We want a small air-driven sprue gripper for the end-of-arm tool of a sprue picker. The buyer rents pickers to moulding shops. The machines change hands every few weeks, get knocked about and are set up by whoever is on shift. It should last ten million strokes, and a damaged finger has to be replaceable at a bench. We'd build about 1,200 a year.

It takes sprues and runners 8 to 12 mm thick that lie across the fingers, with up to 0.2 kg hanging from them, while the arm accelerates at up to 20 m/s². At 6 bar I want 50 N of grip where the sprue sits, both fingers added together. It also has to take a 50 N pull straight back along its axis as the sprue leaves its bush. Sprues can sit 1 mm off line. The fingers must open to at least 17 mm, reach at least 20 mm past the body and close within 0.1 s. Keep it inside 85 mm long, 35 mm wide and 18 mm thick in any position, without the air fitting, and under 50 g.

Some tools hold it in a 10 mm gripper clamp, 12 mm deep. Others bolt through it with three M4 screws: two 17 mm apart, and one on the centre line 19 mm further forward. Air is clean, dry and oil-free, from one 3/2 valve through 4 mm tube of whatever length the machine has. Air on means grip, air off means let go. The fitting is M5, and it must go either at the back or on a broad face. There are no electrics, but one narrow side needs an M2.5 thread, 5 mm deep, for a sensor holder. It can reach 60 °C near the mould. We're a machining shop: we can't hone or burnish a bore, and one person assembles these by hand.

## Design

## What the sprue asks of the fingers

- **Carrying:** 0.2 × (9.81 + 20) = 6 N. With a friction factor of 0.3, 50 N of grip holds 15 N before any teeth bite.
- **Gripping:** a finger's bearing has to lie inside the body, about 25 mm behind the sprue, so each finger needs 25 N × 25 mm = 625 N·mm.
- **Pulling:** 50 N along the axis is 25 N a finger. Friction won't hold that, so the fingers need something to catch behind the sprue.
- **Off line:** the fingers must follow the sprue, not drag it to the middle.

## Swinging fingers, pushed from between

| Choice | Alternative | Why it loses |
|---|---|---|
| Fingers on pivots | Parallel slides | Two carriages that each travel 8.5 mm within 35 mm can be only 9 mm long. The 625 N·mm then loads each guide end with 69 N, and at a friction factor of 0.15 that adds 21 N of drag to the finger's 25 N, where a pivot adds under 1 N. |
| Two pistons in one cross bore | One lengthwise piston and a 45° wedge | It shares its force between both fingers. With a friction factor of 0.15 on the wedge it needs a 17.9 mm bore, which leaves no wall in 18 mm of thickness. |
| Fingers free of each other | Fingers geared together | A geared pair always closes on the centre line. |
| Aluminium fingers | Steel fingers | Each goes from 5 to 14 g, and the gripper reaches about 56 g. |

Each finger is a plain lever. Its pivot lies 9.5 mm off the centre line and 27.4 mm ahead of the rear face; the bore is at 13 mm. A swing of 14° would only just give the 17 mm opening, so I use 16°, which gives 19.4 mm between the hooks' inner corners.

## The bore and its lever

With the fingers closed, the tail's pad presses 13.6 mm behind the pivot. The piston must supply 625 / 13.6 = 46 N, plus about 8 N for the return spring and 4.5 N for seal drag. At 6 bar that asks for an 11.1 mm bore. The next common seal size is 12 mm:

- Force: 0.6 × π × 12² / 4 = 67.9 N.
- Left at the finger: (67.9 − 4.5 − 8) × 13.6 / 25 = 30 N, or 60 N for the pair before friction at pivot and pad.

The pad stays within 0.8 mm of the bore's axis through the working swing, so it hardly cocks the short piston. Each piston travels 4 mm.

The pivot is a 2.5 mm hardened dowel pressed into both cheeks. Piston, spring and sprue load it with about 63 + 15 + 30 = 108 N. Over the 5.4 mm of hole between the countersinks that is 108 / (2.5 × 5.4) = 8 MPa, on a hard-coated hole with grease; its wear isn't shown, so the life test must measure the play.

## Hooks, teeth and a little overtravel

Between a hook at the tip and a shoulder near the body lies a recess with seven teeth. Closed, it leaves 6.4 mm between the teeth, so an 8 mm sprue is always gripped. The hook stands 3.2 mm proud and is 2.9 mm thick at its flat: 25 × 3.2 / (6 × 2.9² / 6) = 10 MPa in bending.

Either finger can go 1.5° past the centre line before a crown on its neck lands on the body's web. With an 8 mm sprue, the pair can settle about 1.4 mm off line.

## Letting go on one air line

A second air line isn't available, so a spring opens the fingers. The fingers are 6 mm thick in a 6.2 mm slot, which leaves no room for torsion springs on the pins. One compression spring lies across the nose instead, in a pocket in each finger 8.5 mm ahead of the pivot. It pushes with 10 N open and nearly 15 N closed.

It is too slender to stay straight. The pockets therefore lean back at the web even when open, so it always bows the same way and doesn't snap through. Lip seals keep the vented drag low; I estimate 2 N running and 5 N after standing, against 5 to 8 N from the spring at each piston.

## Getting a soft lip past a slotted bore

The finger slot cuts the bore from 9.3 mm off centre outward. A seal pushed in from the side would catch on the slot's edges, because its free lip is 12.4 mm across. The mouth is therefore 12.6 mm, a relief of the same radius runs along the slot's edges, and a 20° ramp folds the lip into the unbroken bore. At full travel the seal's groove ends at 7.96 mm and the unbroken bore at 8.48 mm.

## Pieces

| Piece | Count | Material | Process and what it asks |
|---|---|---|---|
| Body | 1 | Aluminium 6061-T6, anodised | Sawn bar, shank turned, rest milled; bore finished by fine boring, as we can't hone; throttle drilled from the shank's end, where the passage lets a micro drill's 3 mm shank through |
| Jaw | 2 | Aluminium 7075-T6, hard anodised | Milled from flat bar, pocket drilled on edge; inside corners suit end mills; the left is the right turned over |
| Piston | 2 | Acetal | Turned from rod; runs on anodising without oil |
| Opening spring | 1 | Spring steel (music wire), 0.63 mm | Coiled, ends closed and ground |
| Pivot pin 2.5 × 14 | 2 | Bearing steel | Bought, ISO 8734 |
| Lip seal 9 × 12 × 2.1 | 2 | Nitrile | Bought |
| Blanking screw M2.5 × 4 | 1 | Steel | Bought, ISO 4026 |
| Port plug M5 × 5 | 1 | Steel | Bought, ISO 4026 |

At 1,200 a year, milling from bar needs no dies. The 7075 is for the 0.5 mm walls beside the spring pocket, which take the blow of each closing.

## Air and mounting

An M5 port in the shank's end feeds a 3.2 mm passage toward the middle of the bore. A second M5 port, in the underside, meets that passage; the plug shuts whichever port is unused. Past both ports, the last 0.8 mm of wall before the bore has only a 0.3 mm hole, which is a fixed throttle. The sensor thread sits 24.3 mm from the rear face, on the straight part of the flank. That leaves 3.1 − 1.25 − 1.25 = 0.6 mm of wall beside the pivot pin. Pressing the pin may bulge it into the thread: to be gauged before release, and if a screw binds, the thread must move back.

With an open passage and 3 m of tube or less, the hooks would meet hard enough to shorten the jaws' life, and whoever is on shift may not fit a flow control at the valve. Hence the throttle:

- **Speed:** at 6 bar it passes about 78 cm³ of free air a second. Spring and seal drag hold the moving pistons at about 1.8 bar absolute, so they travel at 78,000 / (2 × 113 × 1.8) = 190 mm/s.
- **Blow:** the hooks, 35 mm ahead of the pivots, meet at 190 × 35 / 13.6 = 490 mm/s. Jaw and piston act there like 1.6 g, and I put the finger's stiffness at 1500 N/mm. The blow is then 0.49 × √(0.0016 × 1,500,000) = 24 N, little more than the 55.4 × 13.6 / 35 = 22 N with which the hooks press afterwards.
- **Price:** letting go takes about 0.25 s, and a speck from a freshly cut tube can block the hole. A fine wire through the shank's port clears it.

## Assembly and changing a finger

1. Fit plug and blanking screw with thread compound.
2. Stretch a greased seal onto each piston, lips inward, and push the pistons in from the sides.
3. Slide in the right jaw and press its pin until the stepped punch bottoms in the spot face.
4. Put the greased spring in that jaw's pocket.
5. Catch the spring's free end with the left jaw, hold the jaw against the web and press its pin.

To change a finger, press its pin out at the bench.

## Check against the brief

| Target | Verdict |
|---|---|
| 50 N grip at 6 bar | Met by calculation: 60 N before pivot and pad friction, which I put at about 4 N |
| 0.2 kg at 20 m/s² | Met with the load centred on the fingers: 6 N against 15 N. A sideways jerk can shift the sprue until one finger meets its stop; a load hung well off centre is to be tested |
| 50 N pull | Met by calculation, with little to spare if friction is left out. The sprue may slide along the teeth until the hook stops it. A 12 mm sprue then meets the hook's edge at 35.5° to the pull, and the finger's closing moment is about 63.4 × 14.2 − 105 = 795 N·mm. It opens at 795 / (9.5 + 29.5 × tan 35.5°) = 26 N, or 52 N for the pair; friction adds to that. Seal drag, taken off here, in truth resists opening; left out, it makes 2 × (67.9 × 14.2 − 105) / 30.5 = 56 N |
| Sprues 8 to 12 mm, 1 mm off line | Met: 6.4 mm between teeth, 1.4 mm off line |
| Opening 17 mm, reach 20 mm | Met: 19.4 mm; 23.1 mm closed |
| Close within 0.1 s | To be tested with the longest tube, which has to fill first; the stroke itself takes 0.02 s at 190 mm/s, and the grip reaches 50 N about 0.07 s later. If full grip counts, 0.01 s is left for valve and tube, in which pressure travels only 3.4 m even if the valve takes none of it. A longer tube then misses, and the throttle must widen, at the price of a harder blow; the buyer has yet to name the longest tube |
| 85 × 35 × 18 mm | Met: 77.2 long open, 31.5 wide over the closed tails, 15 thick |
| Under 50 g | Met: 23 + 2 × 5 + 2 × 1 + 3 = 38 g, carried as 40 g |
| Clamp, M4 screws, M5 ports, sensor thread | Met: shank 10 h9 × 12 mm; 4.3 mm holes, two 17 mm apart and one 19 mm further forward; M5 at the back and in the underside; M2.5 thread 5.5 mm deep |
| Opens when vented | To be tested: seal drag after standing is an estimate |
| 60 °C | Piston fit met: acetal takes up 12 × 87 × 10⁻⁶ × 40 = 0.04 of its 0.15 mm clearance. Pins met: their press loses 2.5 × 12 × 10⁻⁶ × 40 = 0.001 of 0.02 mm. Seals met: nitrile stands at least 80 °C |
| Finger replaceable | Met; how many re-pressings the pin holes stand is to be tested |
| Ten million strokes | To be tested, on the shortest tube too; by calculation the throttle holds the hooks' blow to 24 N |

Two weak spots decide that life. The spring's plain shear stress is 8 × 14.5 × 4.07 / (π × 0.63³) = 601 MPa closed. Coil curvature and the bow raise it to an estimated 860 MPa, almost all that the wire allows, so there is no room for more preload. The second is the hooks' blow. Its sum takes the pistons' speed as steady, but a seal that has stuck lets go with a jerk. So the throttle is to be tested on the shortest tube and, as it slows the closing, against the 0.1 s on the longest. The spring's high stress keeps the gripper small and on one line, but the wire's life isn't shown: the range from 10 to 14.5 N, bow included, must be worked out against the wire's fatigue limit before release. If that fails, the spring must be thicker, and the fingers with it.

design.py (build123d, millimetres) builds the pieces and their assembly, and ends with product, the parts list, where each made piece names the folder of its shop programs. Its other words: bodies: what moves as one, the first standing still; joins: how the copies of a body hold; joints: a tree, each at 0 in the pose drawn; stops: copies that meet at the end of a range; followers: pushed along until they touch; springs: their two ends; order: each copy with the way it comes from, and how far; show: about six seconds of the product at work; stands: false if it is held, hung or bolted down; mounted: what a wall, door or bench holds; part_of: the larger machine; yearly: how many are made in a year; spec: the ratings, loads, sizes and flows of such a product; drives: what moves each axis; tools: tool points with their payload.

FILE: design.py
"""Single-acting pneumatic sprue gripper with a 10 mm shank and hooked, toothed jaws.

Air between two pistons spreads the jaws' tails and closes the fingers; a spring opens them.
"""
from math import acos, atan2, cos, degrees, hypot, pi, radians, sin, tan

from build123d import *


# Body: origin on the shank's axis in the rear face, nose toward -y
body_length, body_width, body_thickness = 41, 25, 15
corner_radius = 4
taper_start, taper_angle = 26.5, 16
step_depth, step_foot, step_radius, step_edge_radius = 2.5, 34, 3, 1
edge_break = 0.2
shank_d, shank_length, shank_chamfer = 10 - 0.03, 12, 0.3  # 10 h9 once anodised, for 10 mm gripper clamps
shank_root_radius = 0.5
mount_d, mount_mouth = 4.3, 4.6  # clearance for M4 screws
mount_pitch, mount_rear, mount_middle = 17, 4, 23
bore_d, bore_y = 12, -13
lead_depth, lead_angle = 0.3, 15  # the bore's mouth is wider than the seal's free lip
slot_width = 6.2
web_half_width, web_front, web_corner_radius, web_knee_radius = 9.3, 31.5, 0.5, 2.5
flank_distance, flank_angle = 3.25, 66  # the web's flank, from the pivot
relief_span, relief_radius, ramp_angle = 60, 3, 20  # keeps the seal's lip off the slot's edges on its way in
pivot_x, pivot_y, pivot_mouth = 9.5, -27.4, 2.7
spot_d, spot_depth = 3.6, 0.2  # the press punch bottoms here, and so sets the pin's depth

# Side thread for a sensor holder
side_y = -24.3
side_height, side_thread, side_pitch, side_mouth = 2.2, 2.5, 0.45, 2.8
side_tap_depth, side_drill_depth = 5.5, 6.5

# Air way: M5 x 0.8 ports for pneumatic fittings, in the shank's end and in the underside
port_thread, port_pitch, port_mouth = 5, 0.8, 5.2
end_tap_depth, end_drill_depth = 6, 7.5
spare_tap_depth, spare_drill_depth = 6.4, 7.6
passage_d = 3.2  # flat-floored, and wide enough for the 3 mm shank of the throttle's micro drill
throttle_d, throttle_length = 0.3, 0.8  # between both ports and the bore, so that the hooks meet gently on a short tube
drill_point = 140  # floor of the blind holes

# Jaw: origin on its pivot, drawn closed, finger toward -y and gripping side toward -x
swing = 16
jaw_thickness = 6
jaw_hole_d, jaw_hole_mouth = 2.57, 3.2  # the hard coat closes the hole to 2.54
grip_x = -(pivot_x - 0.02)  # with their coats, the hooks meet on the centre line
shoulder_relief = 0.15  # so that the hooks meet first
tip_y, tip_x, shoulder_y = -36.7, -4.4, -12.1
knuckle = (1.7, -13.3)
back_angle = 9
window_y, window_length, window_depth = -24.3, 19, 3.2
knee_length, knee_depth, window_floor, inside_radius = 17, 1.8, 12.6, 2.5
grooves, groove_span, groove_depth, groove_radius, groove_angle = 8, 11.4, 0.55, 0.75, 70
hub_radius, throat_radius = 3, 2
tail_length = 17.1  # behind the pivot, with the jaw open
pad_radius, pad_arm, pad_ramp = 4, 14.9, 22
overtravel, stop_arm, stop_radius = 1.5, 5, 8  # past the centre line, a crown on the neck lands on the web's flank
seat_d, seat_depth, seat_arm, seat_mouth, seat_mouth_angle = 5, 7.2, 8.5, 5.3, 60  # round pocket for the spring
seat_lean = 2.5  # even with the jaws open both pockets point back at the web
seat_runout = 0.4  # the lead-in's cone goes on past the slanted face
face_tilt = 4  # the faces of the two necks are parallel after so much of the swing

# Piston: along z from its inner end
piston_d, piston_length, piston_lead = bore_d - 0.15, 7.8, 0.3
piston_home = 0.2  # from the middle of the bore, so that the open jaw lands on the body first
boss_d, boss_height = 5, 0.2  # keeps the inlet open if the pistons touch
crown_d, crown_height = 6, 1.8  # coned to clear the swinging tail
gland_d, gland_start, gland_width = 9, 1.1, 2.3  # for a 9 x 12 x 2.1 pneumatic lip seal
seal_height, lip_rise, lip_thickness, heel_play, hollow_depth, hollow_width = 2.1, 0.2, 0.45, 0.1, 1.2, 0.3

# Pivot pin: a hardened dowel to ISO 8734, pressed into both cheeks
pin_d, pin_length, pin_chamfer, pin_recess = 2.5, 14, 0.25, 0.3
pivot_d = pin_d - 0.02

# Set screws to ISO 4026: they shut the side thread and the spare port
blank_length, blank_recess, blank_socket, blank_point = 4, 0.3, 1.3, 1.9
plug_length, plug_recess, plug_socket, plug_point = 5, 0.2, 2.5, 3.8
socket_depth = 2

# Opening spring, greased: 10 N open and 14.5 N closed, or 5 to 8 N on each piston, whose vented lip seal drags with about 2 N.
# The leaning pockets keep it arched toward the web, which backs its middle as the jaws close; it is drawn straight
spring_wire, spring_d, spring_coils, spring_free = 0.63, 4.7, 25, 36.5

# Ratings
pressure_bar = 6
seal_drag = 4.5  # N under pressure
grip_force, grip_arm = 50, 25  # N for both fingers together, so far from the pivots
pull_out = 50  # N on the hooks as a sprue is drawn from its bush

half_width, half_thickness = body_width / 2, body_thickness / 2
step_angle = degrees(acos(1 - step_depth / (step_radius + step_edge_radius)))
step_crest = step_foot - (step_radius + step_edge_radius) * sin(radians(step_angle))
mount_holes = [(-mount_pitch / 2, -mount_rear), (mount_pitch / 2, -mount_rear), (0, -mount_middle)]
pivots = [(pivot_x, pivot_y), (-pivot_x, pivot_y)]
side_z = side_height - half_thickness
bore_mouth = bore_d + 2 * lead_depth
full_swing = swing + overtravel
teeth_x = grip_x + window_depth
groove_pitch = groove_span / (grooves - 1)
piston_force = round(pressure_bar / 10 * pi * bore_d**2 / 4, 1)


def polar(length, angle, start=(0, 0)):
    return start[0] + length * cos(radians(angle)), start[1] + length * sin(radians(angle))


def turned(point, angle):
    return polar(point[1], angle + 90, polar(point[0], angle))


def crossing(p, p_angle, q, q_angle):
    """Where the line through p meets the line through q."""
    across = turned((q[0] - p[0], q[1] - p[1]), -q_angle)[1]
    return polar(across / sin(radians(p_angle - q_angle)), p_angle, p)


def mirrored(corners):
    """A right half, from front to rear, and its left half."""
    return corners + [(-x, y, r) for x, y, r in reversed(corners)]


def landing(out, along, radius):
    """How far a flat at radius from the pivot turns until it meets a point."""
    return degrees(acos(radius / hypot(out, along)) - atan2(along, out))


def piston_travel(angle):
    return turned(pad_open, -angle)[0] - pad_open[0]


pad_open = (piston_home + piston_length + pad_radius - pivot_x, pad_arm)
pad_centre = turned(pad_open, -swing)

# Outlines are corners (x, y, radius), anticlockwise.
nose_half_width = half_width - (body_length - taper_start) * tan(radians(taper_angle))
body_corners = mirrored([(nose_half_width, -body_length, corner_radius), (half_width, -taper_start, 0), (half_width, 0, corner_radius)])

# The web between the jaws. At full swing, the seal's groove is still half a millimetre short of the ramp
flank_point = polar(flank_distance, flank_angle + 90, pivots[0])
web_nose = crossing(flank_point, flank_angle, (0, -web_front), 0)
web_knee = crossing(flank_point, flank_angle, (web_half_width, 0), 90)
web_corners = mirrored([(*web_nose, web_corner_radius), (*web_knee, web_knee_radius), (web_half_width, bore_y, 0)])
ramp_length = lead_depth / tan(radians(ramp_angle))
stroke, full_stroke = piston_travel(swing), piston_travel(full_swing)

# Stops: the hub clears the web. The open jaw's tail lies flat on the web's side; a jaw that is pushed
# past the centre line lands with its crown on the web's flank
rest_point, rest_angle = turned((web_half_width - pivot_x, 0), -swing), 90 - swing
stop_centre = turned((-stop_arm, flank_distance - stop_radius), flank_angle + overtravel)
neck_angle = flank_angle + overtravel - landing(flank_distance - stop_radius, stop_arm, hub_radius - stop_radius)

# The spring's pocket is drilled into the face ahead of the crown
face_angle, seat_angle = face_tilt - swing, -seat_lean - swing
face_point = polar(-stop_radius, face_angle, stop_centre)
seat_point = crossing(face_point, face_angle + 90, polar(seat_arm, seat_angle - 90), seat_angle)
seat_middle = turned(polar(seat_depth / 2, seat_angle, seat_point), swing)
spring_y = pivot_y + seat_middle[1]
spring_half = pivot_x + seat_middle[0] + seat_depth / 2 / cos(radians(seat_lean)) - spring_d / 2 * tan(radians(seat_lean))

tail_angle = flank_angle - swing
toe_angle, heel_angle = 90 - swing + pad_ramp, 90 - swing - pad_ramp
neck_point, tail_point = polar(hub_radius, neck_angle + 90), polar(hub_radius, tail_angle + 90)
toe_point, heel_point = polar(pad_radius, toe_angle + 90, pad_centre), polar(pad_radius, heel_angle + 90, pad_centre)
end_point = polar(tail_length, 90 - swing)
window = [(grip_x, window_length / 2, 0.4), (grip_x + knee_depth, knee_length / 2, inside_radius), (teeth_x, window_floor / 2, inside_radius)]
shoulder_x = grip_x + shoulder_relief
jaw_corners = [
    (grip_x, tip_y, 0.5),
    (tip_x, tip_y, 1.2),
    (*knuckle, 10),
    (*crossing(knuckle, 90 - back_angle, end_point, -swing), 0.6),
    (*crossing(end_point, -swing, heel_point, heel_angle), 0.8),
    (*crossing(heel_point, heel_angle, toe_point, toe_angle), pad_radius),
    (*crossing(toe_point, toe_angle, rest_point, rest_angle), inside_radius),
    (*crossing(rest_point, rest_angle, tail_point, tail_angle), inside_radius),
    (*crossing(tail_point, tail_angle, neck_point, neck_angle), hub_radius),
    (*crossing(neck_point, neck_angle, face_point, face_angle + 90), stop_radius),
    (*crossing(face_point, face_angle + 90, (0, shoulder_y), 0), throat_radius),
    (shoulder_x, shoulder_y, 0.6),
    *[(max(x, shoulder_x), window_y + y, r) for x, y, r in window],
    *[(x, window_y - y, r) for x, y, r in reversed(window)],
]


def outline(corners):
    """A sketch of a polygon whose corners each have their own radius."""
    with BuildSketch(mode=Mode.PRIVATE) as sketch:
        Polygon(*[(x, y) for x, y, _ in corners], align=None)
        for x, y, radius in corners:
            if radius:
                fillet(sketch.vertices().sort_by_distance((x, y, 0))[0], radius)
    return sketch.sketch


def tapped_hole(thread, pitch, tap_depth, drill_depth, mouth):
    """What drill, countersink and tap take out, from z = 0 downward."""
    core = (thread - pitch) / 2
    point = core / tan(radians(drill_point / 2))
    with BuildPart(mode=Mode.PRIVATE) as hole:
        with BuildSketch(Plane.XZ):
            Polygon((0, 0), (0, -drill_depth - point), (core, -drill_depth), (core, -tap_depth), (thread / 2, -tap_depth),
                    (thread / 2, (thread - mouth) / 2), (mouth / 2, 0), align=None)
        revolve(axis=Axis.Z)
    return hole.part


def make_body():
    plan, web = outline(body_corners), outline(web_corners)
    side_hole = tapped_hole(side_thread, side_pitch, side_tap_depth, side_drill_depth, side_mouth)
    end_port = tapped_hole(port_thread, port_pitch, end_tap_depth, end_drill_depth, port_mouth)
    spare_port = tapped_hole(port_thread, port_pitch, spare_tap_depth, spare_drill_depth, port_mouth)
    with BuildPart() as body:
        extrude(plan, amount=half_thickness, both=True)

        # Nose: both faces step down through a concave radius with a rounded edge
        with BuildSketch(Plane.YZ):
            foot, crest = (-step_foot, half_thickness - step_depth), (-step_crest, half_thickness)
            blend = polar(step_radius, step_angle - 90, (foot[0], foot[1] + step_radius))
            with BuildLine():
                Polyline(crest, (crest[0], body_thickness), (-body_length, body_thickness), (-body_length, foot[1]), foot)
                RadiusArc(foot, blend, -step_radius)
                RadiusArc(blend, crest, step_edge_radius)
            make_face()
            mirror(about=Plane.XZ)
        extrude(amount=body_width, both=True, mode=Mode.SUBTRACT)
        walls = [face for face in body.faces() if abs(face.center().Z) < 0.01]
        chamfer([edge for wall in walls for edge in wall.edges() if abs(edge.center().Z) > 1], edge_break)

        # Shank
        with BuildSketch():
            radius = shank_d / 2
            Polygon((0, 0), (0, shank_length), (radius - shank_chamfer, shank_length), (radius, shank_length - shank_chamfer), (radius, 0), align=None)
        revolve(axis=Axis.Y)
        root = [e for e in body.edges().filter_by(GeomType.CIRCLE) if abs(e.radius - radius) < 0.01 and abs(e.arc_center.Y) < 0.01]
        fillet(root, shank_root_radius)

        # Jaw slot round the web; it runs out in the bore
        with BuildSketch():
            with Locations((0, bore_y)):
                Rectangle(2 * body_width, body_length, align=(Align.CENTER, Align.MAX))
            add(web, mode=Mode.SUBTRACT)
        extrude(amount=slot_width / 2, both=True, mode=Mode.SUBTRACT)

        # Cylinder bore, with a lead-in for the seals at both ends
        flanks = [Plane.YZ.offset(half_width), Plane((-half_width, 0, 0), x_dir=(0, 1, 0), z_dir=(-1, 0, 0))]
        with Locations(*flanks), Locations((bore_y, 0)):
            CounterSinkHole(bore_d / 2, bore_mouth / 2, half_width, 2 * lead_angle)

        # A relief as wide as the mouth runs along both edges of each slot, and ends in a ramp in the web
        for side in (1, -1):
            with BuildSketch(Plane((side * web_half_width, bore_y, 0), x_dir=(0, -1, 0), z_dir=(side, 0, 0))) as relief:
                with BuildLine(mode=Mode.PRIVATE):
                    middle = CenterArc((0, 0), bore_mouth / 2 - relief_radius, -relief_span / 2, relief_span)
                SlotArc(middle, 2 * relief_radius)
            extrude(amount=half_width, mode=Mode.SUBTRACT)
            extrude(relief.sketch, amount=-2 * ramp_length, taper=ramp_angle, mode=Mode.SUBTRACT)

        # Spot faces round the pins, on the top
        with Locations((0, 0, half_thickness)), Locations(*pivots):
            Hole(spot_d / 2, spot_depth)

        # Mounting holes and pivot holes, chamfered at both ends
        for side, sunk in ((1, spot_depth), (-1, 0)):
            face = Plane((0, 0, side * half_thickness), x_dir=(side, 0, 0), z_dir=(0, 0, side))
            with Locations(face), Locations(*mount_holes):
                CounterSinkHole(mount_d / 2, mount_mouth / 2, half_thickness, 90)
            with Locations(face.offset(-sunk)), Locations(*pivots):
                CounterSinkHole(pivot_d / 2, pivot_mouth / 2, half_thickness, 90)

        # Side thread in the lower cheek
        with Locations(Plane((half_width, side_y, side_z), z_dir=(1, 0, 0))):
            add(side_hole, mode=Mode.SUBTRACT)

        # Ports, and the passage that ends in the throttle to the middle of the bore
        with Locations(Plane((0, shank_length, 0), z_dir=(0, 1, 0))):
            add(end_port, mode=Mode.SUBTRACT)
            Hole(passage_d / 2, shank_length - bore_y - bore_d / 2 - throttle_length)
            Hole(throttle_d / 2, shank_length - bore_y)
        with Locations(Plane((0, -mount_rear, -half_thickness), z_dir=(0, 0, -1))):
            add(spare_port, mode=Mode.SUBTRACT)
    return body.part


def make_jaw():
    plan = outline(jaw_corners)
    half = groove_angle / 2
    apex = (teeth_x + groove_depth + groove_radius * (1 / sin(radians(half)) - 1), 0)
    groove = outline([(*apex, groove_radius), (*polar(window_depth, 180 - half, apex), 0), (*polar(window_depth, 180 + half, apex), 0)])
    with BuildPart() as jaw:
        extrude(plan, amount=jaw_thickness / 2, both=True)
        levels = jaw.edges().group_by(Axis.Z)
        chamfer(levels[0] + levels[-1], edge_break)

        # Teeth: vee grooves with round roots, straight through the thickness
        with BuildSketch():
            with Locations((0, window_y)), GridLocations(0, groove_pitch, 1, grooves):
                add(groove)
        extrude(amount=jaw_thickness, both=True, mode=Mode.SUBTRACT)

        with Locations(*[Plane((0, 0, side * jaw_thickness / 2), z_dir=(0, 0, side)) for side in (1, -1)]):
            CounterSinkHole(jaw_hole_d / 2, jaw_hole_mouth / 2, jaw_thickness / 2, 90)

        # Spring seat: a flat-bottomed pocket in the neck, with a lead-in
        with Locations(Plane((*seat_point, 0), z_dir=(*polar(-1, seat_angle), 0)).offset(seat_runout)):
            cone_radius = seat_mouth / 2 + seat_runout * tan(radians(seat_mouth_angle / 2))
            CounterSinkHole(seat_d / 2, cone_radius, seat_depth + seat_runout, seat_mouth_angle)
    return jaw.part


def make_piston():
    radius, gland_end = piston_d / 2, gland_start + gland_width
    with BuildPart() as piston:
        with BuildSketch(Plane.XZ):
            Polygon((0, 0), (boss_d / 2, 0), (boss_d / 2 + boss_height, boss_height), (radius - piston_lead, boss_height),
                    (radius, boss_height + piston_lead), (radius, gland_start), (gland_d / 2, gland_start), (gland_d / 2, gland_end),
                    (radius, gland_end), (radius, piston_length - crown_height), (crown_d / 2, piston_length), (0, piston_length), align=None)
        revolve(axis=Axis.Z)
    return piston.part


def make_pivot_pin():
    with BuildPart() as pin:
        Cylinder(pin_d / 2, pin_length, align=(Align.CENTER, Align.CENTER, Align.MIN))
        chamfer(pin.edges().filter_by(GeomType.CIRCLE), pin_chamfer)
    return pin.part


def make_opening_spring():
    with BuildPart() as spring:
        with BuildSketch():
            Circle(spring_d / 2)
            Circle(spring_d / 2 - spring_wire, mode=Mode.SUBTRACT)
        extrude(amount=2 * spring_half)
    return spring.part


def make_piston_seal():
    """Lip seal, along z from its lips to its heel. The inner lip lies on the groove's root; the outer is drawn free, as before the bore folds it in."""
    root, wall = gland_d / 2, bore_d / 2
    middle, lip = (root + wall) / 2, wall + lip_rise
    with BuildPart() as seal:
        with BuildSketch(Plane.XZ):
            Polygon((root, 0), (root + lip_thickness, 0), (middle - hollow_width / 2, hollow_depth), (middle + hollow_width / 2, hollow_depth),
                    (lip - lip_thickness, 0), (lip - lip_rise, 0), (lip, lip_rise), (wall - heel_play, hollow_depth), (wall - heel_play, seal_height),
                    (root, seal_height), align=None)
        revolve(axis=Axis.Z)
    return seal.part


def set_screw(thread, length, socket, point):
    with BuildPart() as screw:
        Cylinder(thread / 2, length, align=(Align.CENTER, Align.CENTER, Align.MAX))
        chamfer(screw.edges().sort_by(Axis.Z)[0], (thread - point) / 2)
        with BuildSketch():
            RegularPolygon(socket / 2, 6, major_radius=False)
        extrude(amount=-socket_depth, mode=Mode.SUBTRACT)
    return screw.part


def make_blanking_screw():
    return set_screw(side_thread, blank_length, blank_socket, blank_point)


def make_port_plug():
    return set_screw(port_thread, plug_length, plug_socket, plug_point)


mid = half_thickness  # height of the shank, the bore and the jaws above the floor

if __name__ == "__main__":
    jaw, piston, seal, pin = make_jaw(), make_piston(), make_piston_seal(), make_pivot_pin()
    seal_x = piston_home + gland_start + gland_width - seal_height
    assembly = Compound(children=[
        Location((0, 0, mid)) * make_body(),  # Body-1
        Location((pivot_x, pivot_y, mid), (0, 0, swing)) * jaw,  # Jaw-1
        Location((-pivot_x, pivot_y, mid), (0, 180, swing)) * jaw,  # Jaw-2
        Location((piston_home, bore_y, mid), (0, 90, 0)) * piston,  # Piston-1
        Location((-piston_home, bore_y, mid), (0, -90, 0)) * piston,  # Piston-2
        Location((seal_x, bore_y, mid), (0, 90, 0)) * seal,  # Piston seal-1
        Location((-seal_x, bore_y, mid), (0, -90, 0)) * seal,  # Piston seal-2
        *[Location((x, y, pin_recess)) * pin for x, y in pivots],  # Pivot pin
        Location((half_width - blank_recess, side_y, side_height), (0, 90, 0)) * make_blanking_screw(),  # Blanking screw-1
        Location((-spring_half, spring_y, mid), (0, 90, 0)) * make_opening_spring(),  # Opening spring-1
        Location((0, -mount_rear, plug_recess), (180, 0, 0)) * make_port_plug(),  # Port plug-1
    ])

sides = [("right", 1, 1), ("left", 2, -1)]
grip_point = [0, pivot_y + window_y, mid]

product = {
    "name": "Pneumatic sprue gripper",
    "yearly": 1200,
    "part_of": "end-of-arm tool of a sprue picker",
    "stands": False,
    "mounted": ["Body-1"],
    "pieces": {
        "Body": {"folder": "body", "material": "aluminium 6061-T6", "finish": "aluminium"},
        # A high-strength alloy: the thin walls of the spring's pocket take the blow of each closing
        "Jaw": {"folder": "jaw", "material": "aluminium 7075-T6", "finish": "black anodised"},
        "Piston": {"folder": "piston", "material": "acetal (POM)", "finish": "black plastic"},
        "Pivot pin": {"bought": "ISO8734 2.5x14 hardened dowel pin, m6", "material": "bearing steel 100Cr6", "finish": "steel"},
        # The wire is music wire, EN 10270-1 DH
        "Opening spring": {"folder": "opening_spring", "material": "spring steel", "finish": "blackened steel"},
        "Piston seal": {"bought": "pneumatic lip seal 9x12x2.1, low friction", "material": "rubber NBR", "finish": "black rubber"},
        "Blanking screw": {"bought": "ISO4026 M2.5x4", "finish": "blackened steel"},
        "Port plug": {"bought": "ISO4026 M5x5", "finish": "zinc steel"},
    },
    "joins": [
        *[[f"Pivot pin-{n}", "Body-1", "press"] for _, n, _ in sides],
        # Removable anaerobic compound in the threads: it locks both screws, and seals the plug
        *[[screw, "Body-1", "glue"] for screw in ("Blanking screw-1", "Port plug-1")],
    ],
    "bodies": {
        "body": ["Body-1"],
        **{f"{side} piston": [f"Piston-{n}", f"Piston seal-{n}"] for side, n, _ in sides},
        **{f"{side} jaw": [f"Jaw-{n}"] for side, n, _ in sides},
    },
    # The hooks meet at swing; one jaw alone goes on to full_swing, so the pair settles on a sprue that is off centre.
    # A vented piston may also float inward from 0 until it meets the other
    "joints": [
        *[{"name": f"{side} piston", "type": "slide", "on": "body", "moves": f"{side} piston", "at": [way * piston_length / 2, bore_y, mid],
           "axis": [way, 0, 0], "range": [0, full_stroke]} for side, _, way in sides],
        *[{"name": f"{side} jaw", "type": "hinge", "on": "body", "moves": f"{side} jaw", "at": [way * pivot_x, pivot_y, mid],
           "axis": [0, 0, -way], "range": [0, full_swing]} for side, _, way in sides],
    ],
    "followers": [{"joint": f"{side} jaw", "between": [f"Jaw-{n}", f"Piston-{n}"], "toward": -1} for side, n, _ in sides],
    "stops": [{"joint": f"{side} jaw", "at": at, "between": [f"Jaw-{n}", "Body-1"]} for side, n, _ in sides for at in (0, full_swing)],
    "springs": [{"copy": "Opening spring-1", "from": ["left jaw", [-spring_half, spring_y, mid]], "to": ["right jaw", [spring_half, spring_y, mid]]}],
    # Supply: one air line at 6 bar from the robot's 3/2 valve; venting it opens the jaws. There are no electrics.
    # The air only pushes outward, and the spring returns both pistons; one valve works the two together
    "drives": [{"joint": f"{side} piston", "by": ["Body-1", f"Piston-{n}"], "rated": piston_force - seal_drag, "peak": piston_force,
                "speed": 190, "brake": False} for side, n, _ in sides],
    # The sprue hangs between both jaws
    "tools": [{"on": "Jaw-1", "at": grip_point, "payload_kg": 0.2}],
    "order": [
        {"put": ["Body-1"]},
        {"put": ["Port plug-1"], "from": [0, 0, -1], "travel": 10},
        {"put": ["Blanking screw-1"], "from": [1, 0, 0], "travel": 10},
        # Each greased seal is stretched over its piston's inner land, lips toward the boss; mouth and ramp fold its lip into the bore
        *[step for side, n, way in sides for step in (
            {"group": f"{side} piston", "steps": [{"put": [f"Piston-{n}"]}, {"put": [f"Piston seal-{n}"], "from": [-way, 0, 0], "travel": 8}]},
            {"put": [f"@{side} piston"], "from": [way, 0, 0], "travel": 20})],
        {"put": ["Jaw-1"], "from": [1, 0, 0], "travel": 20},
        {"put": ["Pivot pin-1"], "from": [0, 0, 1], "travel": 20},
        # The first jaw's pocket and the cheeks hold the spring
        {"put": ["Opening spring-1"], "from": [-1, 0, 0], "travel": 30},
        # The second jaw takes the spring's free end in its pocket and is pushed home against the web;
        # one hand keeps it there, and the other presses the pin, whose taper draws the hole into line
        {"put": ["Jaw-2"], "from": [-1, 0, 0], "travel": 20},
        {"put": ["Pivot pin-2"], "from": [0, 0, 1], "travel": 20},
    ],
    "show": [
        {"move": {"right piston": stroke, "left piston": stroke}, "seconds": 1.2},
        {"move": {"right piston": stroke, "left piston": stroke}, "seconds": 1},
        {"move": {"right piston": 0, "left piston": 0}, "seconds": 1.2},
        {"move": {"right piston": stroke, "left piston": stroke}, "seconds": 0.6},
        {"move": {"right piston": stroke, "left piston": stroke}, "seconds": 1},
        {"move": {"right piston": 0, "left piston": 0}, "seconds": 1},
    ],
    "spec": {
        "grams": 40,
        "size": [77, 31, body_thickness],
        "mates": [["Body-1", "M5"]],
        "loads": [{"in": "Body-1", "bar": pressure_bar},
                  *[{"on": f"Jaw-{n}", "newtons": pull_out / 2, "way": [0, -1, 0]} for _, n, _ in sides]],
        "work": [{"drive": f"{side} piston", "by": "fluid", "out": f"{side} jaw", "travel": full_swing, "newtons": grip_force / 2 * grip_arm,
                  "rated": piston_force - seal_drag} for side, _, _ in sides],
        # Air enters and leaves by the same port; "out" lies in the chamber between the pistons
        "flows": [{"of": "air", "bar": pressure_bar, "in": [0, shank_length - 1, mid], "out": [0, bore_y + bore_d / 2 - 1, mid], "bore": 0.2}],
    },
}
